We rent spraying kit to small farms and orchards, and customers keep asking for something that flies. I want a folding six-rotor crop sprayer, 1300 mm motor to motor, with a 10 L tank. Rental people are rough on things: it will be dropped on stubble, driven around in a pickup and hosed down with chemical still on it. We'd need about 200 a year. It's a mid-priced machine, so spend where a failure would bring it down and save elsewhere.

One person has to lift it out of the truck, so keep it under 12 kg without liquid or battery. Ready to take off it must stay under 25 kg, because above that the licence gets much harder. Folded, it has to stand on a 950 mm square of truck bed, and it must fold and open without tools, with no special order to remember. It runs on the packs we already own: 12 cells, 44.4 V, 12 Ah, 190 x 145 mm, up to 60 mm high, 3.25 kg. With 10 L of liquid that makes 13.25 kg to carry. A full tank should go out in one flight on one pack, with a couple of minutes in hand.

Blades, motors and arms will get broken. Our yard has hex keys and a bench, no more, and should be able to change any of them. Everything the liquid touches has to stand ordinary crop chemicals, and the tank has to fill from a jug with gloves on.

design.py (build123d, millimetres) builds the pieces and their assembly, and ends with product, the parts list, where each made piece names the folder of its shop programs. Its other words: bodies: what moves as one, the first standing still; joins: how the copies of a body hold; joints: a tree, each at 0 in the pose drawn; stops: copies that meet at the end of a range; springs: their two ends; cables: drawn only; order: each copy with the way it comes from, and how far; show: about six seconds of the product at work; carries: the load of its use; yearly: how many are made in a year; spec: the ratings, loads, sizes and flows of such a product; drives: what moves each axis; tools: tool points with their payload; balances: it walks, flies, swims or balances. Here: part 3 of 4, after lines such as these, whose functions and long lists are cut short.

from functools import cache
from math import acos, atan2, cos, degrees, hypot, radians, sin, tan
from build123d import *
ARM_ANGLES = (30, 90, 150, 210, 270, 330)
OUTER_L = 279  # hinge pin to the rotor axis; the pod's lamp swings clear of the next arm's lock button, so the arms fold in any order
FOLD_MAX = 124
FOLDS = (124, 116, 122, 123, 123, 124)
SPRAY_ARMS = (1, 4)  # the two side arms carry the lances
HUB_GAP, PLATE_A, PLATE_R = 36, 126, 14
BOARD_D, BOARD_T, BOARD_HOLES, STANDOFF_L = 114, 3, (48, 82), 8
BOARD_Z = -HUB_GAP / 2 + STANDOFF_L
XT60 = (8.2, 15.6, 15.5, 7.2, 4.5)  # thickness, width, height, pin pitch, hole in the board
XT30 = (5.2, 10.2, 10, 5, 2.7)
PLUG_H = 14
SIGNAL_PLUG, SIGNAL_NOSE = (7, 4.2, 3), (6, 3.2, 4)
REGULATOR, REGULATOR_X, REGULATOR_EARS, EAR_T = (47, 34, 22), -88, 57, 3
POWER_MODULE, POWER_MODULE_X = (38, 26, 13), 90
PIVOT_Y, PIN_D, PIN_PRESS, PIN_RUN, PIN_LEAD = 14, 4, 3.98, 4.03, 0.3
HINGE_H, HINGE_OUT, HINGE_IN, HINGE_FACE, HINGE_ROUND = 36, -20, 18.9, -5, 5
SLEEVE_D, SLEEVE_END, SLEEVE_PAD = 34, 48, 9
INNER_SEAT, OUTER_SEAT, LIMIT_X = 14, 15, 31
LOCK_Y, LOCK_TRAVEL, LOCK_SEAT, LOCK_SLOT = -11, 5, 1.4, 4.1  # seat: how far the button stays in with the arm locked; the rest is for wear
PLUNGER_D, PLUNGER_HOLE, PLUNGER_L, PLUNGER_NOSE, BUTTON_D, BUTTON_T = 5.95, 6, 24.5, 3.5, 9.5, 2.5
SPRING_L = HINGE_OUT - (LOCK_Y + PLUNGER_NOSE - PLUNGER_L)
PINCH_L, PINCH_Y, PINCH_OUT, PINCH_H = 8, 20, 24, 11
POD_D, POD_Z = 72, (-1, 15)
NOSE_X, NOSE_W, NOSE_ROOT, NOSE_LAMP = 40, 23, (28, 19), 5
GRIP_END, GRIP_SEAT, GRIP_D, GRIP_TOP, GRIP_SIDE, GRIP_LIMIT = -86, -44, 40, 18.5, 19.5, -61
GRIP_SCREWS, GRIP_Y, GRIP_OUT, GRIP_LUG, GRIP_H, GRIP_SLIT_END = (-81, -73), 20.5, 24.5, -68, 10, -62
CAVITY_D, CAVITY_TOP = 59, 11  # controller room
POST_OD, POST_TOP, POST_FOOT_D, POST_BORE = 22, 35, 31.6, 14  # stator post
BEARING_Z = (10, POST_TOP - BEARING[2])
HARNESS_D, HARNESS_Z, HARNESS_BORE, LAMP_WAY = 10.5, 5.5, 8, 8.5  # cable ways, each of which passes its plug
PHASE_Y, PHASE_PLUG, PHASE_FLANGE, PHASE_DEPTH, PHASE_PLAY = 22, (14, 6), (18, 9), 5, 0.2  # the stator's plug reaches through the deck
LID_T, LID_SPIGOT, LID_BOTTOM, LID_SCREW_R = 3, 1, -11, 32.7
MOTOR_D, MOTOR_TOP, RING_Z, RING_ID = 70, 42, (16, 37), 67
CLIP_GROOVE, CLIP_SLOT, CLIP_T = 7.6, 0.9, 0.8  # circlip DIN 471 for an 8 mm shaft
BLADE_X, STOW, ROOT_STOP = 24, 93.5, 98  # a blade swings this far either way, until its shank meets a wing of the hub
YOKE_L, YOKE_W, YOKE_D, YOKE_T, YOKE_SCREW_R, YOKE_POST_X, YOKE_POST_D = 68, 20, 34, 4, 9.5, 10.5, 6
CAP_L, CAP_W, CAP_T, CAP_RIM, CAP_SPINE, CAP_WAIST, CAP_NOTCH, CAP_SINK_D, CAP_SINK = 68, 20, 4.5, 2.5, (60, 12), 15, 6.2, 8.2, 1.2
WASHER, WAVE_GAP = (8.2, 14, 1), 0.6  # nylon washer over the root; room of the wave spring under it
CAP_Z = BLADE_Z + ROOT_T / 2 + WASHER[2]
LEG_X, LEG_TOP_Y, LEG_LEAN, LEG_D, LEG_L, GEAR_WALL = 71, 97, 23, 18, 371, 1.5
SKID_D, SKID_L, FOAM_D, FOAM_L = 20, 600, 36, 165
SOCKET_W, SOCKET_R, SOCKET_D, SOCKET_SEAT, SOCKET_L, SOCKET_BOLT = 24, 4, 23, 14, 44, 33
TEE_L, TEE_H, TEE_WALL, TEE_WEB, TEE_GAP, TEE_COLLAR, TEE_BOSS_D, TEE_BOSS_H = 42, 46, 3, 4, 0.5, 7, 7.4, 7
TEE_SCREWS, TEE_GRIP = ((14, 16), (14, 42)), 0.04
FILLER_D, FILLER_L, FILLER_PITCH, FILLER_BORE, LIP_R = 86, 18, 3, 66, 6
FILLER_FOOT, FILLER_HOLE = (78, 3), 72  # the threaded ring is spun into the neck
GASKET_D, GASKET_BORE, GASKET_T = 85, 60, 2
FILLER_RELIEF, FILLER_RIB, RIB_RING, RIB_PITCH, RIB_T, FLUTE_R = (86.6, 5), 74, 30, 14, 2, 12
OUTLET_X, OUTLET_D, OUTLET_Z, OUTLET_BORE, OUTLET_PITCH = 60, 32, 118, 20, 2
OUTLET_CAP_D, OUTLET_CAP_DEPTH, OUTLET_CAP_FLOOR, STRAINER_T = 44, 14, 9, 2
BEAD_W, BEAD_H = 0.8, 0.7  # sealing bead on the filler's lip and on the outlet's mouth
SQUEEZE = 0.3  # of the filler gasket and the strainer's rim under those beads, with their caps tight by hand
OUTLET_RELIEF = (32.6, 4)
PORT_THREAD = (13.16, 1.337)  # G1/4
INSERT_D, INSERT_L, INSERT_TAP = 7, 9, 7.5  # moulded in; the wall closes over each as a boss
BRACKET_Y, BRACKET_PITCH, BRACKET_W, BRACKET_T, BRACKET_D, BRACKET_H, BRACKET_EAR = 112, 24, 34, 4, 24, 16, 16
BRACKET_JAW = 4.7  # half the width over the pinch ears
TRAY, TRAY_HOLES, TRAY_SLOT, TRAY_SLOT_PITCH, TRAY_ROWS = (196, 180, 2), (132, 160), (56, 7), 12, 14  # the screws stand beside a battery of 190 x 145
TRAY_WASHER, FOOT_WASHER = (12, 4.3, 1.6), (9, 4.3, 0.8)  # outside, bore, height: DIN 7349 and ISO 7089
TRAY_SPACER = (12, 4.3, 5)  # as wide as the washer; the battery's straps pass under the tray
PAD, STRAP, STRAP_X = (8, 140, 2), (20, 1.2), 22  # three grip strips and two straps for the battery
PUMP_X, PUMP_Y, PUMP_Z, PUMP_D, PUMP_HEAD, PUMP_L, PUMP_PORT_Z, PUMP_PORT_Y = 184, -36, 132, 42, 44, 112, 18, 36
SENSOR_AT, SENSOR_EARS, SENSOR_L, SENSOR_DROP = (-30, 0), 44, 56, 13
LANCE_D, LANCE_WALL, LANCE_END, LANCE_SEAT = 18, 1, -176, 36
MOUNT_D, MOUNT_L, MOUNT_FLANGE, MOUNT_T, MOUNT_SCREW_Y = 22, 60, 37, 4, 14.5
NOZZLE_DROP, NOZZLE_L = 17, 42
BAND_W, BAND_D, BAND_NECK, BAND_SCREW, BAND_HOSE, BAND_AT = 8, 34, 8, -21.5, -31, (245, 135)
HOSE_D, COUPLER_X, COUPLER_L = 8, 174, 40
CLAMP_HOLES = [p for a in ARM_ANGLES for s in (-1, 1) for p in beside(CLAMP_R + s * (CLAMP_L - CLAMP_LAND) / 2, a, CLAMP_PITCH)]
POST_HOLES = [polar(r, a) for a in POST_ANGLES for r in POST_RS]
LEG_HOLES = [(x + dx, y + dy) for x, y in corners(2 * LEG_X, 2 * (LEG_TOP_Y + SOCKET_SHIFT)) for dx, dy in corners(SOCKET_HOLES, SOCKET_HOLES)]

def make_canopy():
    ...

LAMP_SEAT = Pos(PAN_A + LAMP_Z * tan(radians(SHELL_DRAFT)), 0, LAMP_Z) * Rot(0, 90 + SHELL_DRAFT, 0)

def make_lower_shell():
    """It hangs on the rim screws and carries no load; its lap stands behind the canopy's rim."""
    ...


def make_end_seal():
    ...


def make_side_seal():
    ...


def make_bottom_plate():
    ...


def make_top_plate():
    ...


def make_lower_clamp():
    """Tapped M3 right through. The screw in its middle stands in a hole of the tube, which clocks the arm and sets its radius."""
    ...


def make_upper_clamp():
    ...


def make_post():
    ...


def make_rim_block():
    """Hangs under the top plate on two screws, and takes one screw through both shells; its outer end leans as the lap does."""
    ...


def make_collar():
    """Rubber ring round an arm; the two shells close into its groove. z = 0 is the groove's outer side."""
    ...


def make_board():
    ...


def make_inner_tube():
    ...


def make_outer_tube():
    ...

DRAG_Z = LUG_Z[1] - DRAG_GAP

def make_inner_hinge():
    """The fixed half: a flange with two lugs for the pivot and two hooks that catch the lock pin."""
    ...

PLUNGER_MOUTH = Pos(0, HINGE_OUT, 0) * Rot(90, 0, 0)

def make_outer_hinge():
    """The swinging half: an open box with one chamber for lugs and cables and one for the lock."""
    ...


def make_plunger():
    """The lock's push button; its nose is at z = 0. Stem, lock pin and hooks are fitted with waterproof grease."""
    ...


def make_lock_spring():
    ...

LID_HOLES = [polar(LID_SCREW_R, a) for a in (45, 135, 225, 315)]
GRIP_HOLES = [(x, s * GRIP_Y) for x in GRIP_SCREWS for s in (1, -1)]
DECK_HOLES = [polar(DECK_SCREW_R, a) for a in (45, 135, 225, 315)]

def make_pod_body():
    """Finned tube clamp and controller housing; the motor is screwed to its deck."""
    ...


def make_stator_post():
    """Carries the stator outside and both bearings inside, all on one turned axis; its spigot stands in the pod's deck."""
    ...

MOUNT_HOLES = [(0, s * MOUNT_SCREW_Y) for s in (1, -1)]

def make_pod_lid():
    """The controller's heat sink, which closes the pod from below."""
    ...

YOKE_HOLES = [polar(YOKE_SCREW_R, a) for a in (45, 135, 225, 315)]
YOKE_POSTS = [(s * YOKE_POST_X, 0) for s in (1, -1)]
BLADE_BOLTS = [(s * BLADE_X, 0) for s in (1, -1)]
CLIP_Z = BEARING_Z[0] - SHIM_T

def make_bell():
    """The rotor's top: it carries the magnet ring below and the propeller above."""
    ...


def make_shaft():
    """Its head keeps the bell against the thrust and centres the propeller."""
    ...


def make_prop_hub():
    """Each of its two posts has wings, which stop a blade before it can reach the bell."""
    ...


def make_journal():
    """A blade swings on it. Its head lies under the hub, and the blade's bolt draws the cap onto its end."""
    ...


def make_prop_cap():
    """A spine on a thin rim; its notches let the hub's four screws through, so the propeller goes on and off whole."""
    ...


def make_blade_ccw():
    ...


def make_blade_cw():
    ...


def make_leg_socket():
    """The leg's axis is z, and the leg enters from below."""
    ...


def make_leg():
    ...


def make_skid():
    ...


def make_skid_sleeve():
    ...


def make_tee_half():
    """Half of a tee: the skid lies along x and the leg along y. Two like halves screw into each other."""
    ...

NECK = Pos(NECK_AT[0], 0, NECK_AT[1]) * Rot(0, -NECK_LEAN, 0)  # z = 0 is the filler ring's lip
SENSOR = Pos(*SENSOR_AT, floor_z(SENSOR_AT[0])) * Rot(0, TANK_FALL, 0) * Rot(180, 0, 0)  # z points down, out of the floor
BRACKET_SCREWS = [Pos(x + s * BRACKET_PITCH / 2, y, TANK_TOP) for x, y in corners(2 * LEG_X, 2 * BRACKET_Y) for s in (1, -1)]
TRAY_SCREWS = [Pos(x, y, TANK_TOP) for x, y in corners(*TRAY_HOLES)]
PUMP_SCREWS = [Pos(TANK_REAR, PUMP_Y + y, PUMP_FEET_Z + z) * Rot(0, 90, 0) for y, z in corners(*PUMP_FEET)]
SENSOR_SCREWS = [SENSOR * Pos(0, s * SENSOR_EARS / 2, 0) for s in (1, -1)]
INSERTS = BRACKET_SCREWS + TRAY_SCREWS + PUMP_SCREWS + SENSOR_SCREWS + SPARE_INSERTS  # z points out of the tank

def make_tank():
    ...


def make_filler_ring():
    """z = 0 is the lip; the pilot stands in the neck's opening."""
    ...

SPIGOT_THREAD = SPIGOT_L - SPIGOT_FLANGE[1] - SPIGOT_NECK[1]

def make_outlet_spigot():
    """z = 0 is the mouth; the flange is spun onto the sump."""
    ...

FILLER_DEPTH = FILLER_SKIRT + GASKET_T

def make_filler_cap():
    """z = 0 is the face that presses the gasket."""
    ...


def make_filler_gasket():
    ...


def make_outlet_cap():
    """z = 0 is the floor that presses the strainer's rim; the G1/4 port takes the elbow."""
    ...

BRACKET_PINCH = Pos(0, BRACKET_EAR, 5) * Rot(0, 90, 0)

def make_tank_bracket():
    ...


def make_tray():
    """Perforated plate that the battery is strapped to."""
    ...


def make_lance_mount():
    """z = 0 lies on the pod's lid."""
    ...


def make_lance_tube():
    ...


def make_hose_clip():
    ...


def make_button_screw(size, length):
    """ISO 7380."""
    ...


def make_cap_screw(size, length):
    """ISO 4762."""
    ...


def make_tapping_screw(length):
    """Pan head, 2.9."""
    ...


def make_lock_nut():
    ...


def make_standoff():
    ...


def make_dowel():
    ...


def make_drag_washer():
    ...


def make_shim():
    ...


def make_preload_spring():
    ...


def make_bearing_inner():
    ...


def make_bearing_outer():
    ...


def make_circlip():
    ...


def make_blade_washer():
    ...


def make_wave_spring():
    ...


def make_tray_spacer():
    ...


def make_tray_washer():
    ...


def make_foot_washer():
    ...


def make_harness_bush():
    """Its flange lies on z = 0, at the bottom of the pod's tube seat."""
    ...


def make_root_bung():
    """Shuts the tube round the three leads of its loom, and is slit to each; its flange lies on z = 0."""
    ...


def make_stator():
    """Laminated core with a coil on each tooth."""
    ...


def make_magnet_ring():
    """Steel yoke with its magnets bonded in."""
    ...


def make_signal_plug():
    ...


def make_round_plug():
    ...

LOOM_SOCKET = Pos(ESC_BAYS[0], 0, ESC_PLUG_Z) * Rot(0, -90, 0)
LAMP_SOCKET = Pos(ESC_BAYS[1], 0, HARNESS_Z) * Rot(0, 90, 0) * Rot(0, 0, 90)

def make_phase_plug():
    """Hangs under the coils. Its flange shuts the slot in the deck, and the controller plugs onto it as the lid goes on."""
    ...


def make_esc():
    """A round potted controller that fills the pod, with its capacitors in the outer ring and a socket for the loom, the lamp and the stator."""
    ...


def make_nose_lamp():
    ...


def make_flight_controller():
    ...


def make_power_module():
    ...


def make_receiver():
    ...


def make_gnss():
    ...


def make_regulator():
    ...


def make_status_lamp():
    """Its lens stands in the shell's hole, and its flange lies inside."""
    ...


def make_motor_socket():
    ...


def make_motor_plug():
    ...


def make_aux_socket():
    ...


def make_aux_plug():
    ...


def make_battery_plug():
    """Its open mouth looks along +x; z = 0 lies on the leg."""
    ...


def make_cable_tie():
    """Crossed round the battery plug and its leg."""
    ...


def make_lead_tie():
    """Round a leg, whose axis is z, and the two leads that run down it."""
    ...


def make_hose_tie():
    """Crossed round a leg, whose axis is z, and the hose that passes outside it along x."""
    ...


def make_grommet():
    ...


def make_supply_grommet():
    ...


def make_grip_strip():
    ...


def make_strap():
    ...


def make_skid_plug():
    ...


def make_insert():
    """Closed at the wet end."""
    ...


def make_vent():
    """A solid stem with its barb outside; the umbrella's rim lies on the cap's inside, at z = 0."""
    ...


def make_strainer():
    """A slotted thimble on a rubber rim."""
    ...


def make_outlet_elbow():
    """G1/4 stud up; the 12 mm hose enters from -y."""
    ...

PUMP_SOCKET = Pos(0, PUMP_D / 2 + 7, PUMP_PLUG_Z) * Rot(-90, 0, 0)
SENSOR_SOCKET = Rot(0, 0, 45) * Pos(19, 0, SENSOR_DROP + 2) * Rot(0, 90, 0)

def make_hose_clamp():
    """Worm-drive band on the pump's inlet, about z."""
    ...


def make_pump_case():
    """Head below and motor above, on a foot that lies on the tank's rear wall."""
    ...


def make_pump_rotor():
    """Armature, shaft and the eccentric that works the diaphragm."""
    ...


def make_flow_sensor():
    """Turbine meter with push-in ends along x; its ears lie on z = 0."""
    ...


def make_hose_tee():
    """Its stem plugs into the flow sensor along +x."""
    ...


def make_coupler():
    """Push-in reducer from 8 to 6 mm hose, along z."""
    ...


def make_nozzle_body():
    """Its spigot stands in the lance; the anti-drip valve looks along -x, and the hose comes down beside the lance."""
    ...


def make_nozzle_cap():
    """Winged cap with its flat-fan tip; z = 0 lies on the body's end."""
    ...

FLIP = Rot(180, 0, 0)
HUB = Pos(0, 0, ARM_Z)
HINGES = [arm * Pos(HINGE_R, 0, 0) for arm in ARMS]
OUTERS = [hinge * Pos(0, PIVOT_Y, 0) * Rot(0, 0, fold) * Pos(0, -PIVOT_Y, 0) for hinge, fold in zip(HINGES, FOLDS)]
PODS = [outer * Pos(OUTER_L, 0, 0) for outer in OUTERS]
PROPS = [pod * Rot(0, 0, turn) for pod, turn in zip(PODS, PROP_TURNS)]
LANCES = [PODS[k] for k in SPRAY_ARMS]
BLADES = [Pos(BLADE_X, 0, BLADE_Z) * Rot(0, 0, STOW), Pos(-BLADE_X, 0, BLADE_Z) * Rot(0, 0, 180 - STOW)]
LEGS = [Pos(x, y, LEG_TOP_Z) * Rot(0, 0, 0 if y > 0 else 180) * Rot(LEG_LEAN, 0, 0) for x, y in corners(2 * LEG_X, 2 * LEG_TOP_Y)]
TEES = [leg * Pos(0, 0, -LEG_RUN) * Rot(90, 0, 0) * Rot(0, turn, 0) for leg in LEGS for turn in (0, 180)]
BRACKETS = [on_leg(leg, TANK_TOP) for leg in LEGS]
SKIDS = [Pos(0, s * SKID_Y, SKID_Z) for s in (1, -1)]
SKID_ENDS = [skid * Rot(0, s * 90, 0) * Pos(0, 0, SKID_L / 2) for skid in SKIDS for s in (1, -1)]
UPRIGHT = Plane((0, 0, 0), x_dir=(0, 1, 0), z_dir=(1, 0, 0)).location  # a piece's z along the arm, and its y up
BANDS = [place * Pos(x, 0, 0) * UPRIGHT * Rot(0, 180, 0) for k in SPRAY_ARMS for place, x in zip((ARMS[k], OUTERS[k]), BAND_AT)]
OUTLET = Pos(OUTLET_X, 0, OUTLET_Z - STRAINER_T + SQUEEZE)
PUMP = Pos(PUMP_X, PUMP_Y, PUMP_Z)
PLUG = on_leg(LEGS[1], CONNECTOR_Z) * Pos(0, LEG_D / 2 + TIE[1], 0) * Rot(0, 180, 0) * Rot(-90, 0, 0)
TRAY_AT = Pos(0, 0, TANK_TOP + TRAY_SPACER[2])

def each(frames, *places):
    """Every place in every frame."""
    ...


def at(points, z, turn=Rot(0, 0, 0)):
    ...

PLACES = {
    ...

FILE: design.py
    "Lock pin": each(OUTERS, Pos(0, LOCK_Y, -HINGE_H / 2)),
    "Plunger": each(OUTERS, Pos(0, LOCK_Y + PLUNGER_NOSE, 0) * Rot(90, 0, 0)),
    "Lock spring": each(OUTERS, PLUNGER_MOUTH),
    "Friction washer": each(HINGES, Pos(0, PIVOT_Y, DRAG_Z)),
    "Inner limit screw": each(HINGES, Pos(-LIMIT_X, 0, HINGE_H / 2)),
    "Outer limit screw": each(OUTERS, Pos(LIMIT_X, 0, HINGE_H / 2), Pos(OUTER_L + GRIP_LIMIT, 0, GRIP_TOP)),
    "Inner pinch screw": each(HINGES, Pos(PINCH_L / 2 - SLEEVE_END, PINCH_Y, PINCH_H / 2)),
    "Outer pinch screw": each(OUTERS, Pos(SLEEVE_END - PINCH_L / 2, PINCH_Y, PINCH_H / 2)),
    "Pod body": PODS,
    "Pod lid": PODS,
    "Pod screw": each(PODS, *at(GRIP_HOLES, GRIP_H / 2)),
    "Lid screw": each(PODS, *at(LID_HOLES, POD_Z[0] - LID_T, FLIP)),
    "Motor controller": PODS,
    "Loom plug": each(PODS, LOOM_SOCKET),
    "Lamp plug": each(PODS, LAMP_SOCKET),
    "Phase plug": each(PODS, Pos(0, PHASE_Y, 0)),
    "Stator post": PODS,
    "Motor screw": each(PODS, *at(DECK_HOLES, CAVITY_TOP, FLIP)),
    "Harness bush": each(PODS, Pos(GRIP_SEAT, 0, HARNESS_Z) * Rot(0, -90, 0)),
    "Nose lamp": each(PODS, Pos(NOSE_X, 0, 0)),
    "Stator": PODS,
    "Bearing outer ring": each(PODS, *[Pos(0, 0, z) for z in BEARING_Z]),
    "Bearing inner ring": each(PODS, *[Pos(0, 0, z) for z in BEARING_Z]),
    "Magnet ring": PROPS,
    "Bell": PROPS,
    "Shaft": PROPS,
    "Preload spring": each(PROPS, Pos(0, 0, POST_TOP)),
    "Shim": each(PROPS, Pos(0, 0, CLIP_Z)),
    "Circlip": each(PROPS, Pos(0, 0, CLIP_Z - CLIP_T)),
    "Prop hub": PROPS,
    "Journal": each(PROPS, *at(BLADE_BOLTS, 0)),
    "Prop cap": each(PROPS, Pos(0, 0, CAP_Z)),
    "Hub screw": each(PROPS, *at(YOKE_HOLES, MOTOR_TOP + YOKE_T)),
    "Cap screw": each(PROPS, *at(YOKE_POSTS, CAP_Z + CAP_T)),
    "Blade bolt": each(PROPS, *at(BLADE_BOLTS, CAP_Z + CAP_T - CAP_SINK)),
    "Wave spring": each(PROPS, *at(BLADE_BOLTS, MOTOR_TOP + YOKE_T)),
    "Blade washer": each(PROPS, *at(BLADE_BOLTS, CAP_Z - WASHER[2])),
    "Blade CCW": each(PROPS[0::2], *BLADES),
    "Blade CW": each(PROPS[1::2], *BLADES),
    "Leg socket": LEGS,
    "Socket screw": each([HUB], *at(LEG_HOLES, -HUB_GAP / 2)),
    "Leg": each(LEGS, Pos(0, 0, -SOCKET_SEAT - LEG_L)),
    "Leg bolt": each(LEGS, Pos(SOCKET_D / 2, 0, -SOCKET_BOLT) * Rot(0, 90, 0)),
    "Leg nut": each(LEGS, Pos(-SOCKET_D / 2, 0, -SOCKET_BOLT) * Rot(0, -90, 0)),
    "Tee half": TEES,
    "Tee screw": each(TEES, *at(TEE_SCREWS, TEE_BOSS_H)),
    "Skid": each(SKIDS, Rot(0, 90, 0) * Pos(0, 0, -SKID_L / 2)),
    "Skid sleeve": each(SKID_ENDS, Pos(0, 0, -FOAM_L)),
    "Skid plug": SKID_ENDS,
    "Tank": [Pos(0, 0, 0)],
    "Tank insert": INSERTS,
    "Tank bracket": BRACKETS,
    "Bracket pinch screw": each(BRACKETS, BRACKET_PINCH * Pos(0, 0, BRACKET_JAW)),
    "Bracket nut": each(BRACKETS, BRACKET_PINCH * Pos(0, 0, -BRACKET_JAW) * FLIP),
    "Tank screw": each(BRACKET_SCREWS, Pos(0, 0, BRACKET_T)) + each(PUMP_SCREWS + SENSOR_SCREWS, Pos(0, 0, EAR_T + FOOT_WASHER[2])),
    "Foot washer": each(PUMP_SCREWS + SENSOR_SCREWS, Pos(0, 0, EAR_T)),
    "Tray spacer": TRAY_SCREWS,
    "Tray": [TRAY_AT],
    "Grip strip": each([TRAY_AT], *[Pos(s * TRAY_HOLES[0] / 2, 0, TRAY[2]) for s in (-1, 0, 1)]),
    "Battery strap": each([TRAY_AT], *[Pos(s * STRAP_X, 0, 0) for s in (-1, 1)]),
    "Tray washer": each(TRAY_SCREWS, Pos(0, 0, TRAY_SPACER[2] + TRAY[2])),
    "Tray screw": each(TRAY_SCREWS, Pos(0, 0, TRAY_SPACER[2] + TRAY[2] + TRAY_WASHER[2])),
    "Filler ring": [NECK],
    "Outlet spigot": [Pos(OUTLET_X, 0, OUTLET_Z)],
    "Filler gasket": [NECK * Pos(0, 0, -SQUEEZE)],
    "Filler cap": [NECK * Pos(0, 0, GASKET_T - SQUEEZE)],
    "Cap vent": [NECK * Pos(0, 0, GASKET_T - SQUEEZE)],
    "Strainer": [OUTLET],
    "Outlet cap": [OUTLET],
    "Outlet elbow": [OUTLET * Pos(0, 0, -OUTLET_CAP_FLOOR)],
    "Pump case": [PUMP],
    "Pump rotor": [PUMP],
    "Hose clamp": [PUMP * Pos(0, -PUMP_PORT_Y, PUMP_PORT_Z) * Rot(-90, 0, 0) * Rot(0, 0, 45)],
    "Flow sensor": [SENSOR],
    "Tank plug": [PUMP * PUMP_SOCKET, SENSOR * SENSOR_SOCKET],
    "Hose tee": [SENSOR * Pos(-SENSOR_L / 2, 0, SENSOR_DROP)],
    "Hose clip": BANDS,
    "Clip screw": each(BANDS, Pos(BAND_NECK / 2, BAND_SCREW, 0) * Rot(0, 90, 0)),
    "Clip nut": each(BANDS, Pos(-BAND_NECK / 2, BAND_SCREW, 0) * Rot(0, -90, 0)),
    "Hose coupler": each([OUTERS[k] for k in SPRAY_ARMS], Pos(COUPLER_X, 0, BAND_HOSE) * UPRIGHT),
    "Lance mount": each(LANCES, Pos(0, 0, LID_BOTTOM)),
    "Lance screw": each(LANCES, *at(MOUNT_HOLES, LID_BOTTOM - MOUNT_T, FLIP)),
    "Lance tube": each(LANCES, Pos(0, 0, LANCE_END)),
    "Nozzle body": each(LANCES, Pos(0, 0, LANCE_END)),
    "Nozzle cap": each(LANCES, Pos(0, 0, LANCE_END - NOZZLE_L)),
}


def copies(name, piece):
    return [place * piece for place in PLACES[name]]


if __name__ == "__main__":
    assembly = Compound(children=[
        *copies("Bottom plate", make_bottom_plate()),  # Bottom plate
        *copies("Top plate", make_top_plate()),  # Top plate
        *copies("Canopy", make_canopy()),  # Canopy
        *copies("Lower shell", make_lower_shell()),  # Lower shell
        *copies("End seal", make_end_seal()),  # End seal
        *copies("Side seal", make_side_seal()),  # Side seal
        *copies("Lower clamp", make_lower_clamp()),  # Lower clamp
        *copies("Upper clamp", make_upper_clamp()),  # Upper clamp
        *copies("Root limit screw", make_button_screw(3, 8)),  # Root limit screw
        *copies("Root bung", make_root_bung()),  # Root bung
        *copies("Post", make_post()),  # Post
        *copies("Rim block", make_rim_block()),  # Rim block
        *copies("Collar", make_collar()),  # Collar
        *copies("Bottom screw", make_button_screw(3, 8)),  # Bottom screw
        *copies("Clamp screw", make_button_screw(3, 30)),  # Clamp screw
        *copies("Top screw", make_button_screw(3, 8)),  # Top screw
        *copies("Rim screw", make_button_screw(3, 10)),  # Rim screw
        *copies("Grommet", make_grommet()),  # Grommet
        *copies("Supply grommet", make_supply_grommet()),  # Supply grommet
        *copies("Distribution board", make_board()),  # Distribution board
        *copies("Standoff", make_standoff()),  # Standoff
        *copies("Standoff screw", make_button_screw(3, 6)),  # Standoff screw
        *copies("Motor socket", make_motor_socket()),  # Motor socket
        *copies("Motor plug", make_motor_plug()),  # Motor plug
        *copies("Aux socket", make_aux_socket()),  # Aux socket
        *copies("Aux plug", make_aux_plug()),  # Aux plug
        *copies("Flight controller", make_flight_controller()),  # Flight controller
        *copies("Signal plug", make_signal_plug()),  # Signal plug
        *copies("Power module", make_power_module()),  # Power module
        *copies("Pump regulator", make_regulator()),  # Pump regulator
        *copies("Regulator screw", make_cap_screw(3, 12)),  # Regulator screw
        *copies("Regulator nut", make_lock_nut()),  # Regulator nut
        *copies("Radio receiver", make_receiver()),  # Radio receiver
        *copies("Satellite receiver", make_gnss()),  # Satellite receiver
        *copies("Status lamp", make_status_lamp()),  # Status lamp
        *copies("Battery plug", make_battery_plug()),  # Battery plug
        *copies("Cable tie", make_cable_tie()),  # Cable tie
        *copies("Lead tie", make_lead_tie()),  # Lead tie
        *copies("Hose tie", make_hose_tie()),  # Hose tie
        *copies("Inner tube", make_inner_tube()),  # Inner tube
        *copies("Outer tube", make_outer_tube()),  # Outer tube

        *copies("Inner hinge", make_inner_hinge()),  # Inner hinge
        *copies("Outer hinge", make_outer_hinge()),  # Outer hinge
        *copies("Pivot pin", make_dowel()),  # Pivot pin
        *copies("Lock pin", make_dowel()),  # Lock pin
        *copies("Plunger", make_plunger()),  # Plunger
        *copies("Lock spring", make_lock_spring()),  # Lock spring
        *copies("Friction washer", make_drag_washer()),  # Friction washer
        *copies("Inner limit screw", make_button_screw(3, 5)),  # Inner limit screw
        *copies("Outer limit screw", make_button_screw(3, 5)),  # Outer limit screw
        *copies("Inner pinch screw", make_cap_screw(3, 10)),  # Inner pinch screw
        *copies("Outer pinch screw", make_cap_screw(3, 10)),  # Outer pinch screw
        *copies("Pod body", make_pod_body()),  # Pod body
        *copies("Pod lid", make_pod_lid()),  # Pod lid
        *copies("Pod screw", make_cap_screw(3, 10)),  # Pod screw
        *copies("Lid screw", make_cap_screw(2.5, 8)),  # Lid screw
        *copies("Motor controller", make_esc()),  # Motor controller
        *copies("Loom plug", make_round_plug()),  # Loom plug
        *copies("Lamp plug", make_signal_plug()),  # Lamp plug
        *copies("Phase plug", make_phase_plug()),  # Phase plug
        *copies("Stator post", make_stator_post()),  # Stator post
        *copies("Motor screw", make_button_screw(3, 8)),  # Motor screw
        *copies("Harness bush", make_harness_bush()),  # Harness bush
        *copies("Nose lamp", make_nose_lamp()),  # Nose lamp
        *copies("Stator", make_stator()),  # Stator
        *copies("Bearing outer ring", make_bearing_outer()),  # Bearing outer ring
        *copies("Bearing inner ring", make_bearing_inner()),  # Bearing inner ring
        *copies("Magnet ring", make_magnet_ring()),  # Magnet ring
        *copies("Bell", make_bell()),  # Bell
        *copies("Shaft", make_shaft()),  # Shaft
        *copies("Preload spring", make_preload_spring()),  # Preload spring
        *copies("Shim", make_shim()),  # Shim
        *copies("Circlip", make_circlip()),  # Circlip
        *copies("Prop hub", make_prop_hub()),  # Prop hub
        *copies("Journal", make_journal()),  # Journal
        *copies("Prop cap", make_prop_cap()),  # Prop cap
        *copies("Hub screw", make_cap_screw(3, 10)),  # Hub screw
        *copies("Cap screw", make_button_screw(3, 10)),  # Cap screw
        *copies("Blade bolt", make_button_screw(4, 8)),  # Blade bolt
        *copies("Wave spring", make_wave_spring()),  # Wave spring
        *copies("Blade washer", make_blade_washer()),  # Blade washer
        *copies("Blade CCW", make_blade_ccw()),  # Blade CCW
        *copies("Blade CW", make_blade_cw()),  # Blade CW
        *copies("Leg socket", make_leg_socket()),  # Leg socket
        *copies("Socket screw", make_button_screw(3, 8)),  # Socket screw
        *copies("Leg", make_leg()),  # Leg
        *copies("Leg bolt", make_cap_screw(3, 30)),  # Leg bolt
        *copies("Leg nut", make_lock_nut()),  # Leg nut
        *copies("Tee half", make_tee_half()),  # Tee half
        *copies("Tee screw", make_tapping_screw(13)),  # Tee screw
        *copies("Skid", make_skid()),  # Skid
        *copies("Skid sleeve", make_skid_sleeve()),  # Skid sleeve
        *copies("Skid plug", make_skid_plug()),  # Skid plug
        *copies("Tank", make_tank()),  # Tank
        *copies("Tank insert", make_insert()),  # Tank insert
        *copies("Tank bracket", make_tank_bracket()),  # Tank bracket
        *copies("Bracket pinch screw", make_cap_screw(3, 14)),  # Bracket pinch screw
        *copies("Bracket nut", make_lock_nut()),  # Bracket nut
        *copies("Tank screw", make_button_screw(4, 10)),  # Tank screw
        *copies("Foot washer", make_foot_washer()),  # Foot washer
        *copies("Tray spacer", make_tray_spacer()),  # Tray spacer
        *copies("Tray", make_tray()),  # Tray
        *copies("Grip strip", make_grip_strip()),  # Grip strip
        *copies("Battery strap", make_strap()),  # Battery strap
        *copies("Tray washer", make_tray_washer()),  # Tray washer
        *copies("Tray screw", make_button_screw(4, 14)),  # Tray screw
        *copies("Filler ring", make_filler_ring()),  # Filler ring
        *copies("Outlet spigot", make_outlet_spigot()),  # Outlet spigot
        *copies("Filler gasket", make_filler_gasket()),  # Filler gasket
        *copies("Filler cap", make_filler_cap()),  # Filler cap
        *copies("Cap vent", make_vent()),  # Cap vent
        *copies("Strainer", make_strainer()),  # Strainer
        *copies("Outlet cap", make_outlet_cap()),  # Outlet cap
        *copies("Outlet elbow", make_outlet_elbow()),  # Outlet elbow
        *copies("Pump case", make_pump_case()),  # Pump case
        *copies("Pump rotor", make_pump_rotor()),  # Pump rotor
        *copies("Hose clamp", make_hose_clamp()),  # Hose clamp
        *copies("Flow sensor", make_flow_sensor()),  # Flow sensor
        *copies("Tank plug", make_round_plug()),  # Tank plug
        *copies("Hose tee", make_hose_tee()),  # Hose tee
        *copies("Hose clip", make_hose_clip()),  # Hose clip
        *copies("Clip screw", make_button_screw(3, 12)),  # Clip screw
        *copies("Clip nut", make_lock_nut()),  # Clip nut
        *copies("Hose coupler", make_coupler()),  # Hose coupler
        *copies("Lance mount", make_lance_mount()),  # Lance mount
        *copies("Lance screw", make_cap_screw(3, 10)),  # Lance screw
        *copies("Lance tube", make_lance_tube()),  # Lance tube
        *copies("Nozzle body", make_nozzle_body()),  # Nozzle body
        *copies("Nozzle cap", make_nozzle_cap()),  # Nozzle cap
    ])


# ---------------------------------------------------------------- The product

SIX = range(len(ARM_ANGLES))
WORLD = Pos(0, 0, 0)
X, Y, Z = (1, 0, 0), (0, 1, 0), (0, 0, 1)
BACK, RIGHT, UNDER = (-1, 0, 0), (0, -1, 0), (0, 0, -1)


def point(frame, x=0, y=0, z=0):
    return [round(v, 3) for v in (frame * Pos(x, y, z)).position]


def heading(frame, way):
    return [round(v, 5) for v in ((frame * Pos(*way)).position - frame.position).normalized()]


def every(name):
    return [f"{name}-{n + 1}" for n in range(len(PLACES[name]))]


def share(name, k, of=6):
    """The copies that belong to arm k, or to one of some other number of like places."""
    count = len(PLACES[name]) // of
    return every(name)[k * count:(k + 1) * count]


def one(name, k):
    return f"{name}-{k + 1}"


def blades(k):
    return share(("Blade CCW", "Blade CW")[k % 2], k // 2, 3)


def made(folder, material, finish, **more):
    return {"folder": folder, "material": material, "finish": finish, **more}


def bought(name, finish, material, grams, **more):
    return {"bought": name, "finish": finish, "material": material, "grams": grams, **more}


def standard(name, finish="stainless steel"):
    return {"bought": name, "finish": finish}


def thread(male, d, pitch, start, end, frame=WORLD):
    return {"male": male, "d": d, "pitch": pitch, "from": point(frame, z=start), "to": point(frame, z=end)}


ALUMINIUM, LAMINATE, NYLON, STAINLESS = "aluminium 6061-T6", "phenolic laminate", "PA6-GF30", "stainless steel 303"
ANODISED, CARBON, BLACK, NATURAL, DARK_STEEL = "#222224 anodised aluminium", "#33322f plastic", "#1d1d1f plastic", "#e6e8e6 plastic", "blackened steel"
MOTOR = "frameless brushless outrunner motor 6215, 180 KV, 24 slots, 28 magnets, 50 V"
DOWEL = "hardened dowel pin 4 m6 x 36, martensitic stainless steel, ISO 8734"
CARBON_TUBE = "roll-wrapped carbon fibre tube 30 x 27, 3K twill, outside ground to 0.03, cut to length and drilled"
FOAM_TAPE = "self-adhesive closed-cell EPDM foam tape 3 x 2"
PUMP_NAME = "diaphragm pump with DC motor 12 V 45 W, 3.5 L/min, 4.8 bar"

PIECES = {
    "Canopy": made("canopy", "ASA", "#e8321e plastic"),
    "Lower shell": made("lower_shell", "ASA", "#e4e4f4 plastic"),
    "Bottom plate": made("bottom_plate", LAMINATE, CARBON),
    "Top plate": made("top_plate", LAMINATE, CARBON),
    "Lower clamp": made("lower_clamp", ALUMINIUM, ANODISED),
    "Upper clamp": made("upper_clamp", ALUMINIUM, ANODISED),
    "Post": made("post", ALUMINIUM, "#a3201c anodised aluminium"),
    "Rim block": made("rim_block", ALUMINIUM, "aluminium"),
    "Collar": made("collar", "rubber EPDM", "black rubber"),
    "Distribution board": made("board", "FR4", BLACK),
    "Inner hinge": made("inner_hinge", ALUMINIUM, ANODISED),
    "Outer hinge": made("outer_hinge", ALUMINIUM, ANODISED),
    "Plunger": made("plunger", STAINLESS, "stainless steel"),
    "Lock spring": made("lock_spring", "stainless steel 304", "stainless steel"),
    "Pod body": made("pod_body", ALUMINIUM, ANODISED),
    "Pod lid": made("pod_lid", ALUMINIUM, ANODISED),
    "Stator post": made("stator_post", ALUMINIUM, ANODISED),
    "Bell": made("bell", ALUMINIUM, ANODISED),
    "Shaft": made("shaft", STAINLESS, "stainless steel"),
    "Prop hub": made("prop_hub", ALUMINIUM, ANODISED),
    "Journal": made("journal", STAINLESS, "stainless steel"),
    "Prop cap": made("prop_cap", ALUMINIUM, ANODISED),
    "Blade CCW": made("blade_ccw", NYLON, "#3a3936 plastic"),
    "Blade CW": made("blade_cw", NYLON, "#3a3936 plastic"),
    "Leg socket": made("leg_socket", ALUMINIUM, ANODISED),
    "Leg": made("leg", ALUMINIUM, "#101012 anodised aluminium"),
    "Skid": made("skid", ALUMINIUM, "#101012 anodised aluminium"),
    "Skid sleeve": made("skid_sleeve", "foam", "#383838 foam"),
    "Tee half": made("tee_half", NYLON, "#303234 plastic"),
    "Tank": made("tank", "HDPE", NATURAL),
    "Filler ring": made("filler_ring", "HDPE", NATURAL, threads=[thread(True, FILLER_D, FILLER_PITCH, -BEAD_H, FILLER_FOOT[1] - FILLER_L)]),
    "Outlet spigot": made("outlet_spigot", "HDPE", NATURAL, threads=[thread(True, OUTLET_D, OUTLET_PITCH, BEAD_H, SPIGOT_THREAD)]),
    "Tank bracket": made("tank_bracket", NYLON, BLACK),
    "Tray": made("tray", LAMINATE, "#1c1c1c plastic"),
    "Filler cap": made("filler_cap", "PP", BLACK, threads=[thread(False, FILLER_D, FILLER_PITCH, -FILLER_RELIEF[1], -FILLER_DEPTH)]),
    "Filler gasket": made("filler_gasket", "rubber EPDM", "black rubber"),
    "Outlet cap": made("outlet_cap", "acetal (POM)", BLACK, threads=[thread(False, OUTLET_D, OUTLET_PITCH, OUTLET_RELIEF[1], OUTLET_CAP_DEPTH), thread(False, *PORT_THREAD, 0, -OUTLET_CAP_FLOOR)]),
    "Lance mount": made("lance_mount", ALUMINIUM, "#303234 anodised aluminium"),
    "Lance tube": made("lance_tube", LAMINATE, CARBON),
    "Hose clip": made("hose_clip", "PA6", BLACK),
    # Every screw that runs in a metal thread without a lock nut is set with medium threadlocker
    "Bottom screw": standard("ISO7380 M3x8"),
    "Top screw": standard("ISO7380 M3x8"),
    "Socket screw": standard("ISO7380 M3x8"),
    "Root limit screw": standard("ISO7380 M3x8"),
    "Motor screw": standard("ISO7380 M3x8"),
    "Clamp screw": standard("ISO7380 M3x30"),
    "Rim screw": standard("ISO7380 M3x10"),
    "Standoff screw": standard("ISO7380 M3x6"),
    "Inner limit screw": standard("ISO7380 M3x5"),
    "Outer limit screw": standard("ISO7380 M3x5"),
    "Inner pinch screw": standard("ISO4762 M3x10", DARK_STEEL),
    "Outer pinch screw": standard("ISO4762 M3x10", DARK_STEEL),
    "Pod screw": standard("ISO4762 M3x10"),
    "Hub screw": standard("ISO4762 M3x10"),
    "Lance screw": standard("ISO4762 M3x10"),
    "Regulator screw": standard("ISO4762 M3x12"),
    "Lid screw": standard("ISO4762 M2.5x8"),
    "Cap screw": standard("ISO7380 M3x10"),
    "Blade bolt": standard("ISO7380 M4x8", DARK_STEEL),
    "Leg bolt": standard("ISO4762 M3x30"),
    "Leg nut": standard("ISO10511 M3"),
    "Regulator nut": standard("ISO10511 M3"),
    "Tank screw": standard("ISO7380 M4x10"),
    "Foot washer": standard("ISO7089 M4"),
    "Tray screw": standard("ISO7380 M4x14", DARK_STEEL),
    "Tee screw": standard("TAPPING 2.9x13"),
    "Bracket pinch screw": standard("ISO4762 M3x14"),
    "Bracket nut": standard("ISO10511 M3"),
    "Clip screw": standard("ISO7380 M3x12"),
    "Clip nut": standard("ISO10511 M3"),
    "Inner tube": bought(CARBON_TUBE, CARBON, "carbon fibre and epoxy", 57),
    "Outer tube": bought(CARBON_TUBE, CARBON, "carbon fibre and epoxy", 46),
    "Pivot pin": bought(DOWEL, "stainless steel", "hardened stainless steel", 3.5),
    "Lock pin": bought(DOWEL, "stainless steel", "hardened stainless steel", 3.5),
    "Friction washer": bought("self-adhesive polyurethane washer 4.6 x 8.4 x 1.2, 90 Shore A", "black rubber", "polyurethane rubber", 0.06),
    "Wave spring": bought("single-turn wave spring 8.2 x 14, free height 1.4, 60 N/mm, stainless", "stainless steel", "spring steel", 0.2, flexible=True),
    "Preload spring": bought("single-turn wave spring 8.2 x 10.4, free height 1.2, 25 N/mm, stainless", "stainless steel", "spring steel", 0.05, flexible=True),
    "Shim": bought("bearing shim 8 x 10 x 0.5, stainless", "stainless steel", "stainless steel", 0.1),
    "Bearing outer ring": standard("BEARING 688"),
    "Bearing inner ring": standard("BEARING 688"),
    "Circlip": bought("shaft circlip DIN 471 8 x 0.8, groove 7.6 x 0.9", DARK_STEEL, "spring steel", 0.235, flexible=True),
    "Blade washer": bought("plastic washer 8.2 x 14 x 1, thin, nylon", BLACK, "PA6", 0.12),
    "Tray spacer": bought("aluminium round spacer M4 x 5, plain, outside 12", "aluminium", "aluminium", 1.3),
    "Tray washer": bought("heavy washer DIN 7349 M4, 4.3 x 12 x 1.6, black stainless", DARK_STEEL, "stainless steel", 1.24),
    "Harness bush": bought("split flanged rubber cable bush for a 10.5 mm hole, 8 mm bore", "black rubber", "rubber", 0.7),
    "Root bung": bought("split EPDM sealing insert for a 27 mm bore, three cables", "black rubber", "rubber EPDM", 3.1),
    "End seal": bought(FOAM_TAPE, "#383838 foam", "foam", 0.1),
    "Side seal": bought(FOAM_TAPE, "#383838 foam", "foam", 0.1),
    "Standoff": bought("brass board pillar M3 x 8, tapped through", "brass", "brass", 1.4, threads=[thread(False, 3, 0.5, 0, STANDOFF_L)]),
    "Grommet": bought("split EPDM grommet for a 14 mm hole, 6.5 mm panel, two cables of 3.2", "black rubber", "rubber EPDM", 1.8),
    "Supply grommet": bought("split oval EPDM grommet for a 33 x 16 slot, 6.5 mm panel, two cables of 7.4", "black rubber", "rubber EPDM", 4.5),
    "Grip strip": bought("self-adhesive non-slip rubber strip 8 x 2", "black rubber", "rubber EPDM", 2.6),
    "Battery strap": bought("hook-and-loop battery strap 20 x 550, 300 N", "#1d1d1f fabric", "nylon webbing", 10, flexible=True),
    "Hose clamp": bought("mini worm-drive hose clamp 11-19, 7 wide, stainless", "stainless steel", "stainless steel", 5),
    "Skid plug": bought("domed rubber end bung for 20 x 1.5 tube", "#404042 rubber", "rubber", 2),
    "Cable tie": bought("cable tie 3.6 x 200, nylon, 180 N", BLACK, "PA6", 0.8, flexible=True),
    "Lead tie": bought("cable tie 3.6 x 100, nylon, 180 N", BLACK, "PA6", 0.4, flexible=True),
    "Hose tie": bought("cable tie 3.6 x 200, nylon, 180 N", BLACK, "PA6", 0.8, flexible=True),
    "Tank insert": bought("blind brass mould-in insert M4 x 9 for rotational moulding, 7 across, knurled, with a 10 mm anchor flange", "brass", "brass", 3.5, threads=[thread(False, 4, 0.7, 0, -INSERT_TAP)]),
    "Stator": bought(MOTOR, "copper", "electrical steel and copper", 225),
    "Magnet ring": bought(MOTOR, "#242426 paint", "steel and neodymium", 92),
    "Motor controller": bought("round potted field-oriented motor controller (ESC) 12S 80 A, 56 x 12, with sockets", BLACK, "potted board", 52),
    "Loom plug": bought("keyed round cable plug, sealed, two power contacts 50 A and two for signal", BLACK, "PA6 and brass", 3),
    "Phase plug": bought("three-pole blind-mate motor plug, 60 A", "#f0a81e plastic", "PA6 and brass", 2.5),
    "Signal plug": bought("keyed latching signal plug, 1.25 mm pitch", "white plastic", "PA6", 0.2),
    "Lamp plug": bought("keyed latching signal plug, 1.25 mm pitch", "white plastic", "PA6", 0.2),
    "Tank plug": bought("keyed round cable plug, sealed, three contacts 8 A", BLACK, "PA6 and brass", 2),
    "Nose lamp": bought("LED position lamp 5 V 0.5 W, sealed", "#45464a plastic", "PC", 3),
    "Flight controller": bought("flight controller 5 V 2 W with gyros, accelerometers and barometer", "#4a4c50 anodised aluminium", "aluminium", 56),
    "Power module": bought("power module 12S to 5 V 3 A, with voltage sensing and fuse", "#4a4c50 anodised aluminium", "aluminium", 30),
    "Pump regulator": bought("potted pump regulator 15-60 V to 12 V 6 A", BLACK, "potted board", 72),
    "Radio receiver": bought("radio receiver 2.4 GHz 5 V 0.5 W", BLACK, "ABS", 12),
    "Satellite receiver": bought("satellite receiver with compass 5 V 0.5 W", BLACK, "ABS", 25),
    "Status lamp": bought("LED status lamp 5 V 0.5 W, sealed", "#d0d0d4 plastic", "PC", 4),
    "Motor socket": bought("XT60 board socket, upright, 60 A", "#f0a81e plastic", "PA6 and brass", 3.5),
    "Motor plug": bought("XT60 cable plug, 60 A", "#f0a81e plastic", "PA6 and brass", 4),
    "Aux socket": bought("XT30 board socket, upright, 30 A", "#f0a81e plastic", "PA6 and brass", 1),
    "Aux plug": bought("XT30 cable plug, 30 A", "#f0a81e plastic", "PA6 and brass", 1.2),
    "Battery plug": bought("anti-spark battery connector with 8 mm contacts, 60 V, 150 A continuous, 300 A peak", "#f09a28 plastic", "PA6 and brass", 30),
    "Pump case": bought(PUMP_NAME, BLACK, "PP and steel", 290),
    "Pump rotor": bought(PUMP_NAME, "steel", "steel and copper", 110),
    "Flow sensor": bought("turbine flow sensor 5 V, 0.3-6 L/min, push-in 8 mm", BLACK, "acetal (POM)", 35),
    "Hose tee": bought("push-in stem tee, 8 mm tube, 10 bar", BLACK, "acetal (POM)", 12),
    "Hose coupler": bought("push-in reducing coupler, 8 to 6 mm tube, 10 bar", "#2c2e34 plastic", "acetal (POM)", 8),
    "Outlet elbow": bought("quick-connect elbow for 12 mm hose, G1/4 stud with captive O-ring, 10 bar", BLACK, "PBT", 30, threads=[thread(True, *PORT_THREAD, 0, 8)]),
    "Strainer": bought("tank outlet strainer, 50 mesh, with EPDM rim", "#3060c0 plastic", "rubber EPDM", 4),
    "Cap vent": bought("umbrella valve 18 mm for a 6 mm hole, opens at 5 mbar, FKM", "black rubber", "rubber FKM", 0.8),
    "Nozzle body": bought("nozzle body with anti-drip diaphragm valve, opens at 0.7 bar, push-in 6 mm", "#303032 plastic", "PA6", 36, threads=[thread(True, 16, 1.5, -NOZZLE_L, 9 - NOZZLE_L)]),
    "Nozzle cap": bought("nozzle cap with flat-fan tip 110-025, 1 L/min at 3 bar", "#14b478 plastic", "acetal (POM)", 8, threads=[thread(False, 16, 1.5, 0, 9)]),
}

OUTER_PIECES = ("Outer hinge", "Outer tube", "Pivot pin", "Lock spring", "Outer limit screw", "Outer pinch screw", "Pod body", "Pod lid", "Pod screw", "Lid screw",
                "Motor controller", "Loom plug", "Lamp plug", "Phase plug", "Harness bush", "Nose lamp", "Stator post", "Motor screw", "Stator", "Bearing outer ring")
LANCE_PIECES = ("Hose coupler", "Lance mount", "Lance screw", "Lance tube", "Nozzle body", "Nozzle cap")
ROTOR_PIECES = ("Bell", "Magnet ring", "Shaft", "Preload spring", "Shim", "Circlip", "Bearing inner ring", "Prop hub", "Journal", "Prop cap", "Hub screw", "Cap screw",
                "Blade bolt", "Wave spring", "Blade washer")

opened = {f"fold {k + 1}": -FOLDS[k] for k in SIX}
latched = {f"button {k + 1}": LOCK_SEAT for k in SIX}
bodies, joints, joins, stops, springs, drives = {"frame": ["Bottom plate-1"]}, [], [], [], [], []
for k in SIX:
    n = k + 1
    arm, lock, rotor = f"outer arm {n}", f"lock {n}", f"rotor {n}"
    bodies[arm] = [copy for name in OUTER_PIECES for copy in share(name, k)]
    bodies[lock] = [one("Plunger", k), one("Lock pin", k)]
    bodies[rotor] = [copy for name in ROTOR_PIECES for copy in share(name, k)]
    joints += [
        # The lock holds the open arm only, and its button is pressed only to fold it; a folded arm is kept by its friction washer
        {"name": f"fold {n}", "type": "hinge", "on": "frame", "moves": arm, "at": point(HINGES[k], y=PIVOT_Y), "axis": Z, "range": [-FOLDS[k], FOLD_MAX - FOLDS[k]],
         "after": {f"button {n}": LOCK_TRAVEL}, "holds_by": [one("Lock pin", k), one("Inner hinge", k)]},
        {"name": f"button {n}", "type": "slide", "on": arm, "moves": lock, "at": point(OUTERS[k], y=LOCK_Y), "axis": heading(OUTERS[k], Y), "range": [0, LOCK_TRAVEL]},
        {"name": f"spin {n}", "type": "hinge", "on": arm, "moves": rotor, "at": point(PODS[k], z=POST_TOP), "axis": Z, "after": opened | latched}]
    for j, (letter, end) in enumerate((("a", -STOW - ROOT_STOP), ("b", STOW + ROOT_STOP))):
        bodies[f"blade {n}{letter}"] = [blades(k)[j]]
        joints.append({"name": f"blade {n}{letter}", "type": "hinge", "on": rotor, "moves": f"blade {n}{letter}", "at": point(PROPS[k] * BLADES[j]), "axis": Z, "range": sorted((0, end)),
                       "after": opened | latched, "holds_by": [share("Wave spring", k)[j], blades(k)[j]]})
        stops.append({"joint": f"blade {n}{letter}", "at": end, "between": [blades(k)[j], one("Prop hub", k)]})
    stops += [{"joint": f"fold {n}", "at": end, "between": [one("Outer hinge", k), one("Inner hinge", k)]} for end in (-FOLDS[k], FOLD_MAX - FOLDS[k])]
    stops += [{"joint": f"button {n}", "at": end, "between": [one("Lock pin", k), one("Outer hinge", k)]} for end in (0, LOCK_TRAVEL)]
    springs.append({"copy": one("Lock spring", k), "from": [arm, point(OUTERS[k], y=HINGE_OUT)], "to": [lock, point(OUTERS[k], y=HINGE_OUT - SPRING_L)]})
    # 180 rpm/V gives 0.053 N m an ampere: 23 A for good, 57 A at the peak
    drives.append({"joint": f"spin {n}", "by": [one("Stator", k), one("Magnet ring", k)], "rated": 1.2, "peak": 3, "speed": 36000, "brake": False})
    joins += [[one(a, k), one(b, k), how] for a, b, how in (
        ("Upper clamp", "Inner tube", "clamp"), ("Lower clamp", "Inner tube", "clamp"), ("Root bung", "Inner tube", "press"),
        ("Inner hinge", "Inner tube", "clamp"), ("Outer hinge", "Outer tube", "clamp"), ("Pod body", "Outer tube", "clamp"), ("Pivot pin", "Outer hinge", "press"),
        ("Lock pin", "Plunger", "press"), ("Friction washer", "Inner hinge", "glue"), ("Shaft", "Bell", "press"), ("Magnet ring", "Bell", "glue"), ("Stator", "Stator post", "glue"),
        ("Phase plug", "Stator", "glue"), ("Motor controller", "Pod lid", "glue"), ("Harness bush", "Pod body", "press"), ("Nose lamp", "Pod body", "glue"),
        ("Motor plug", "Motor socket", "press"), ("Loom plug", "Motor controller", "press"), ("Lamp plug", "Motor controller", "press"))]
    joins += [[ring, one("Stator post", k), "press"] for ring in share("Bearing outer ring", k)] + [[pin, one("Prop hub", k), "press"] for pin in share("Journal", k)]
for j, k in enumerate(SPRAY_ARMS):
    bodies[f"outer arm {k + 1}"] += [copy for name in LANCE_PIECES for copy in share(name, j, 2)] + [one("Hose clip", 2 * j + 1), one("Clip screw", 2 * j + 1), one("Clip nut", 2 * j + 1)]
    joins += [[one("Hose clip", 2 * j), one("Inner tube", k), "clamp"], [one("Hose clip", 2 * j + 1), one("Outer tube", k), "clamp"],
              [one("Lance tube", j), one("Lance mount", j), "glue"], [one("Nozzle body", j), one("Lance tube", j), "glue"], [one("Aux plug", j), one("Aux socket", j), "press"]]
for k, leg in enumerate(every("Leg")):
    joins += [[half, held, "clamp"] for half in share("Tee half", k, 4) for held in (leg, one("Skid", k % 2))]
    joins += [[one("Tank bracket", k), leg, "clamp"], [one("Skid sleeve", k), one("Skid", k // 2), "press"], [one("Skid plug", k), one("Skid", k // 2), "press"]]
joins += [[copy, "Distribution board-1", "solder"] for copy in every("Motor socket") + every("Aux socket")]
joins += [[copy, "Flight controller-1", "press"] for copy in every("Signal plug")] + [["Tank plug-1", "Pump case-1", "press"], ["Tank plug-2", "Flow sensor-1", "press"]]
joins += [[copy, "Lower shell-1", "glue"] for copy in every("End seal") + every("Side seal")] + [[copy, "Tray-1", "glue"] for copy in every("Grip strip")]
joins += [[copy, "Bottom plate-1", "press"] for copy in ("Grommet-1", "Supply grommet-1")]
joins += [[copy, "Tray-1", "tie"] for copy in every("Battery strap")] + [["Lead tie-1", "Leg-4", "tie"], ["Hose tie-1", "Leg-3", "tie"], ["Hose tie-2", "Leg-4", "tie"], ["Hose clamp-1", "Pump case-1", "clamp"]]
# The electronic units stand on adhesive foam tape, the tee's stem is held by a push-in collet, and ring and spigot are spin-welded
joins += [["Flight controller-1", "Distribution board-1", "glue"], ["Power module-1", "Bottom plate-1", "glue"], ["Radio receiver-1", "Top plate-1", "glue"],
          ["Satellite receiver-1", "Top plate-1", "glue"], ["Status lamp-1", "Lower shell-1", "glue"], ["Hose tee-1", "Flow sensor-1", "press"],
          ["Filler ring-1", "Tank-1", "weld"], ["Outlet spigot-1", "Tank-1", "weld"], ["Cable tie-1", "Leg-2", "tie"], ["Cable tie-1", "Battery plug-1", "tie"]]
bodies["filler cap"] = ["Filler cap-1", "Filler gasket-1", "Cap vent-1"]
joints.append({"name": "filler", "type": "screw", "on": "frame", "moves": "filler cap", "at": point(NECK), "axis": heading(NECK, Z), "pitch": FILLER_PITCH,
               "range": [0, 360 * FILLER_L // FILLER_PITCH], "comes_out": True})
bodies["pump rotor"] = ["Pump rotor-1"]
joints.append({"name": "pump", "type": "hinge", "on": "frame", "moves": "pump rotor", "at": point(PUMP, z=70), "axis": Z})
drives.append({"joint": "pump", "by": ["Pump case-1", "Pump rotor-1"], "rated": 0.09, "peak": 0.3, "speed": 18000, "brake": False})


def put(names, way=Z, travel=40, frame=WORLD):
    return {"put": [names] if isinstance(names, str) else names, "from": heading(frame, way), "travel": travel}


def along_own_axis(name, numbers=None, travel=35, way=Z):
    """One step for each of these copies, which goes in along its own z."""
    return [put(one(name, k), way, travel, PLACES[name][k]) for k in numbers or range(len(PLACES[name]))]


def group(name, first, *steps):
    return {"group": name, "steps": [{"put": [first] if isinstance(first, str) else first}, *steps]}


def screwed_on(name, screws):
    """Each copy is held on the bottom plate while its own screws go in from below."""
    count = len(screws) // len(PLACES[name])
    return [step for k, copy in enumerate(every(name)) for step in (put(copy), put(screws[k * count:(k + 1) * count], UNDER))]


def arm_steps(k):
    """One arm is built aside, with its motor and its hinge, and then laid onto the limit screw of its clamp."""
    n, outer, hinge = k + 1, OUTERS[k], HINGES[k]
    rings = list(zip(share("Bearing outer ring", k), share("Bearing inner ring", k)))
    clips = [2 * SPRAY_ARMS.index(k) + j for j in (0, 1)] if k in SPRAY_ARMS else []
    return [
        group(f"bell {n}", one("Bell", k), put(one("Shaft", k)), put(one("Magnet ring", k), UNDER), put(one("Preload spring", k), UNDER)),  # balanced as it stands
        group(f"motor {n}", one("Stator post", k), put(list(rings[0]), UNDER), put(list(rings[1])), put(one("Stator", k)), put(one("Phase plug", k), UNDER), put(f"@bell {n}"),
              put(one("Shim", k), UNDER), put(one("Circlip", k), UNDER)),
        group(f"lid {n}", one("Pod lid", k), put(one("Motor controller", k)), put(one("Loom plug", k), BACK, 20, outer),
              put(one("Lamp plug", k), X, 20, outer)),
        group(f"pod {n}", one("Pod body", k), put(f"@motor {n}"), put(share("Motor screw", k), UNDER),
              put(one("Harness bush", k), BACK, 60, outer), put(one("Nose lamp", k), X, 20, outer), put(f"@lid {n}", UNDER), put(share("Lid screw", k), UNDER)),
        group(f"fixed half {n}", one("Inner hinge", k), put(one("Friction washer", k), Z, 10)),
        group(f"arm {n}", one("Outer hinge", k), put(one("Lock spring", k), RIGHT, 20, outer), put(one("Plunger", k), RIGHT, 30, outer), put(one("Lock pin", k)),
              put(f"@fixed half {n}", BACK, 30, hinge), put(one("Pivot pin", k)),
              put(one("Inner tube", k), BACK, 40, hinge), put(one("Outer tube", k), X, 40, outer),
              *[step for j in clips[:1] for step in (put(one("Hose clip", j), BACK, 200, hinge), put(one("Hose clip", j + 1), X, 130, outer))],
              put(one("Collar", k), BACK, 70, hinge), put(f"@pod {n}", X, 50, outer), put(one("Root bung", k), BACK, 20, hinge),
              put(share("Inner limit screw", k) + share("Outer limit screw", k) + share("Inner pinch screw", k) + share("Outer pinch screw", k) + share("Pod screw", k)),
              *(along_own_axis("Clip screw", clips, 15) + along_own_axis("Clip nut", clips, 10) if clips else [])),
        put(f"@arm {n}", Z, 120)]


def propeller_steps(k):
    """A propeller is built aside from two blades of like weight, balanced, and screwed on whole."""
    pair = blades(k)[::1 if k % 2 else -1]  # the lower blade first
    return [group(f"propeller {k + 1}", one("Prop hub", k), put(share("Journal", k), UNDER), put(share("Wave spring", k)), put(pair[0]), put(pair[1]), put(share("Blade washer", k)),
                  put(one("Prop cap", k)), put(share("Cap screw", k) + share("Blade bolt", k))),
            put(f"@propeller {k + 1}"), put(share("Hub screw", k))]


def skid_steps(j):
    outward, halves = LEGS[j], [share("Tee half", k, 4) for k in (j, j + 2)]
    return [put([pair[0] for pair in halves], RIGHT, 30, outward), put(one("Skid", j), Y, 40, outward), put([pair[1] for pair in halves], Y, 30, outward),
            *[put([screw for k in (j, j + 2) for screw in share("Tee screw", 2 * k + side, 8)], way, 20, outward) for side, way in enumerate((RIGHT, Y))],
            *along_own_axis("Skid sleeve", (2 * j, 2 * j + 1), FOAM_L + 5), *along_own_axis("Skid plug", (2 * j, 2 * j + 1), 20)]


order = [
    {"put": ["Bottom plate-1"]},
    *screwed_on("Lower clamp", every("Bottom screw")[:len(CLAMP_HOLES)]), put(every("Root limit screw"), UNDER),
    *screwed_on("Post", every("Bottom screw")[len(CLAMP_HOLES):]), *screwed_on("Standoff", every("Standoff screw")[:4]),
    put("Pump regulator-1"), put(every("Regulator screw")), put(every("Regulator nut"), UNDER),
    put("Lower shell-1", UNDER, 60), put(["Grommet-1", "Supply grommet-1"]), put("Status lamp-1", UNDER, 12, LAMP_SEAT), put("Power module-1"),
    group("board", "Distribution board-1", put(every("Motor socket") + every("Aux socket"))), put("@board"), put(every("Standoff screw")[4:]), put("Flight controller-1"),
    *[step for k in SIX for step in arm_steps(k)],
    put(every("Upper clamp")), put(every("Motor plug") + every("Aux plug") + every("Signal plug")),
    group("deck", "Top plate-1", put(every("Rim block"), UNDER), put(every("Top screw")[len(POST_HOLES):])), put("@deck"), put(every("Clamp screw") + every("Top screw")[:len(POST_HOLES)]),
    put(["Radio receiver-1", "Satellite receiver-1"]),
    group("lid", "Filler cap-1", put("Cap vent-1", UNDER, 30, NECK), put("Filler gasket-1", UNDER, 25, NECK)),
    group("tray", "Tray-1", put(every("Grip strip")), {"put": every("Battery strap"), "in_place": "threaded"}),
    # The tank comes from its mould with the inserts shut in its bosses. The brackets are screwed to it on the bench, and pinched on the legs only when the sockets stand on the hub
    group("tank", ["Tank-1", *every("Tank insert")], put("Filler ring-1", Z, 10, NECK), put("Outlet spigot-1", UNDER),
          put(every("Tray spacer")), put("@tray"), put(every("Tray washer")), put(every("Tray screw")),
          put("Strainer-1", UNDER), put("Outlet cap-1", UNDER), put("Outlet elbow-1", UNDER), put(["Pump case-1", "Pump rotor-1"], X),
          put("Flow sensor-1", Z, 20, SENSOR), put("Hose tee-1", BACK, 20, SENSOR), *along_own_axis("Foot washer", None, 15), *along_own_axis("Tank screw", range(8, 14), 15),
          put("Hose clamp-1", RIGHT, 15), put("@lid", Z, 30, NECK),
          put(every("Tank bracket")), put(every("Tank screw")[:8]), *along_own_axis("Leg", None, 130, UNDER),
          *along_own_axis("Leg socket"), *along_own_axis("Leg bolt"), *along_own_axis("Leg nut", None, 10)),
    put("@tank", UNDER, 60), put(every("Socket screw"), Z, 60), *along_own_axis("Bracket pinch screw", None, 20), *along_own_axis("Bracket nut", None, 10),
    *skid_steps(0), *skid_steps(1),
    put("Battery plug-1", Z, 30, PLUG), *along_own_axis("Tank plug", None, 10), {"put": ["Cable tie-1", "Lead tie-1", *every("Hose tie")], "in_place": "tied"},
    put(every("Lance mount"), UNDER), put(every("Lance screw"), UNDER, 80), put(every("Lance tube"), UNDER), put(every("Nozzle body"), UNDER, 20), put(every("Nozzle cap"), UNDER, 15),
    put(every("Hose coupler"), UNDER),
    put(every("End seal") + every("Side seal")), put("Canopy-1", Z, 80), *along_own_axis("Rim screw", None, 14),
    *[step for k in SIX for step in propeller_steps(k)],
]


def run(body, frame, *stations):
    """Points of a cable on one body: x, y, z and the way it runs there."""
    return [[body, point(frame, *station[:3]), heading(frame, station[3])] for station in stations]


def cable(diameter, finish, *runs):
    return {"d": diameter, "finish": finish, "through": [station for part in runs for station in part]}


RED_LEAD, BLACK_LEAD, GREY_LEAD, HOSE = "#d0281e rubber", "black rubber", "#9a9a9a rubber", "#eeeade plastic"
DECK = BOARD_Z + BOARD_T
PLUG_TOP, AUX_TOP = DECK + XT60[2] / 2 + PLUG_H, DECK + XT30[2] / 2 + PLUG_H
MODULE_TOP, REGULATOR_TOP = POWER_MODULE[2] - HUB_GAP / 2, REGULATOR[2] - HUB_GAP / 2


def from_controller(number):
    """The first point of the lead on one of the flight controller's plugs."""
    return run("frame", PLACES["Signal plug"][number], (0, 0, SIGNAL_PLUG[2], Z))


#   44.4 V, 67 A in loaded hover, 138 A with all motors at their rating, 272 A at the peak: 150 A connector (300 A peak), two 16 mm2 leads, distribution board (272 A).
#   Pulling the connector stops everything.
#   The rotors' supply has no fuse, since one that blew would drop the aircraft: each motor controller limits its own current, and the battery brings its own protection.
#   44.4 V, 11 A in hover and 45 A at the peak, six times: XT60 socket, two 2.5 mm2 cores through the arm, loom plug, 80 A motor controller, phase plug, stator.
#   12 V, 4 A: 3 A fuse, XT30 socket, pump regulator, two-core lead down the front leg, plug on the pump.
#   5 V, 3 A: 3 A fuse, XT30 socket, power module, flight controller; on it one keyed plug and multi-core lead each for the power module, radio receiver, satellite receiver,
#   status lamp, flow sensor, pump regulator and the six motor controllers. Each nose lamp plugs into its motor controller. No rotor has a brake or an encoder.
cables = []
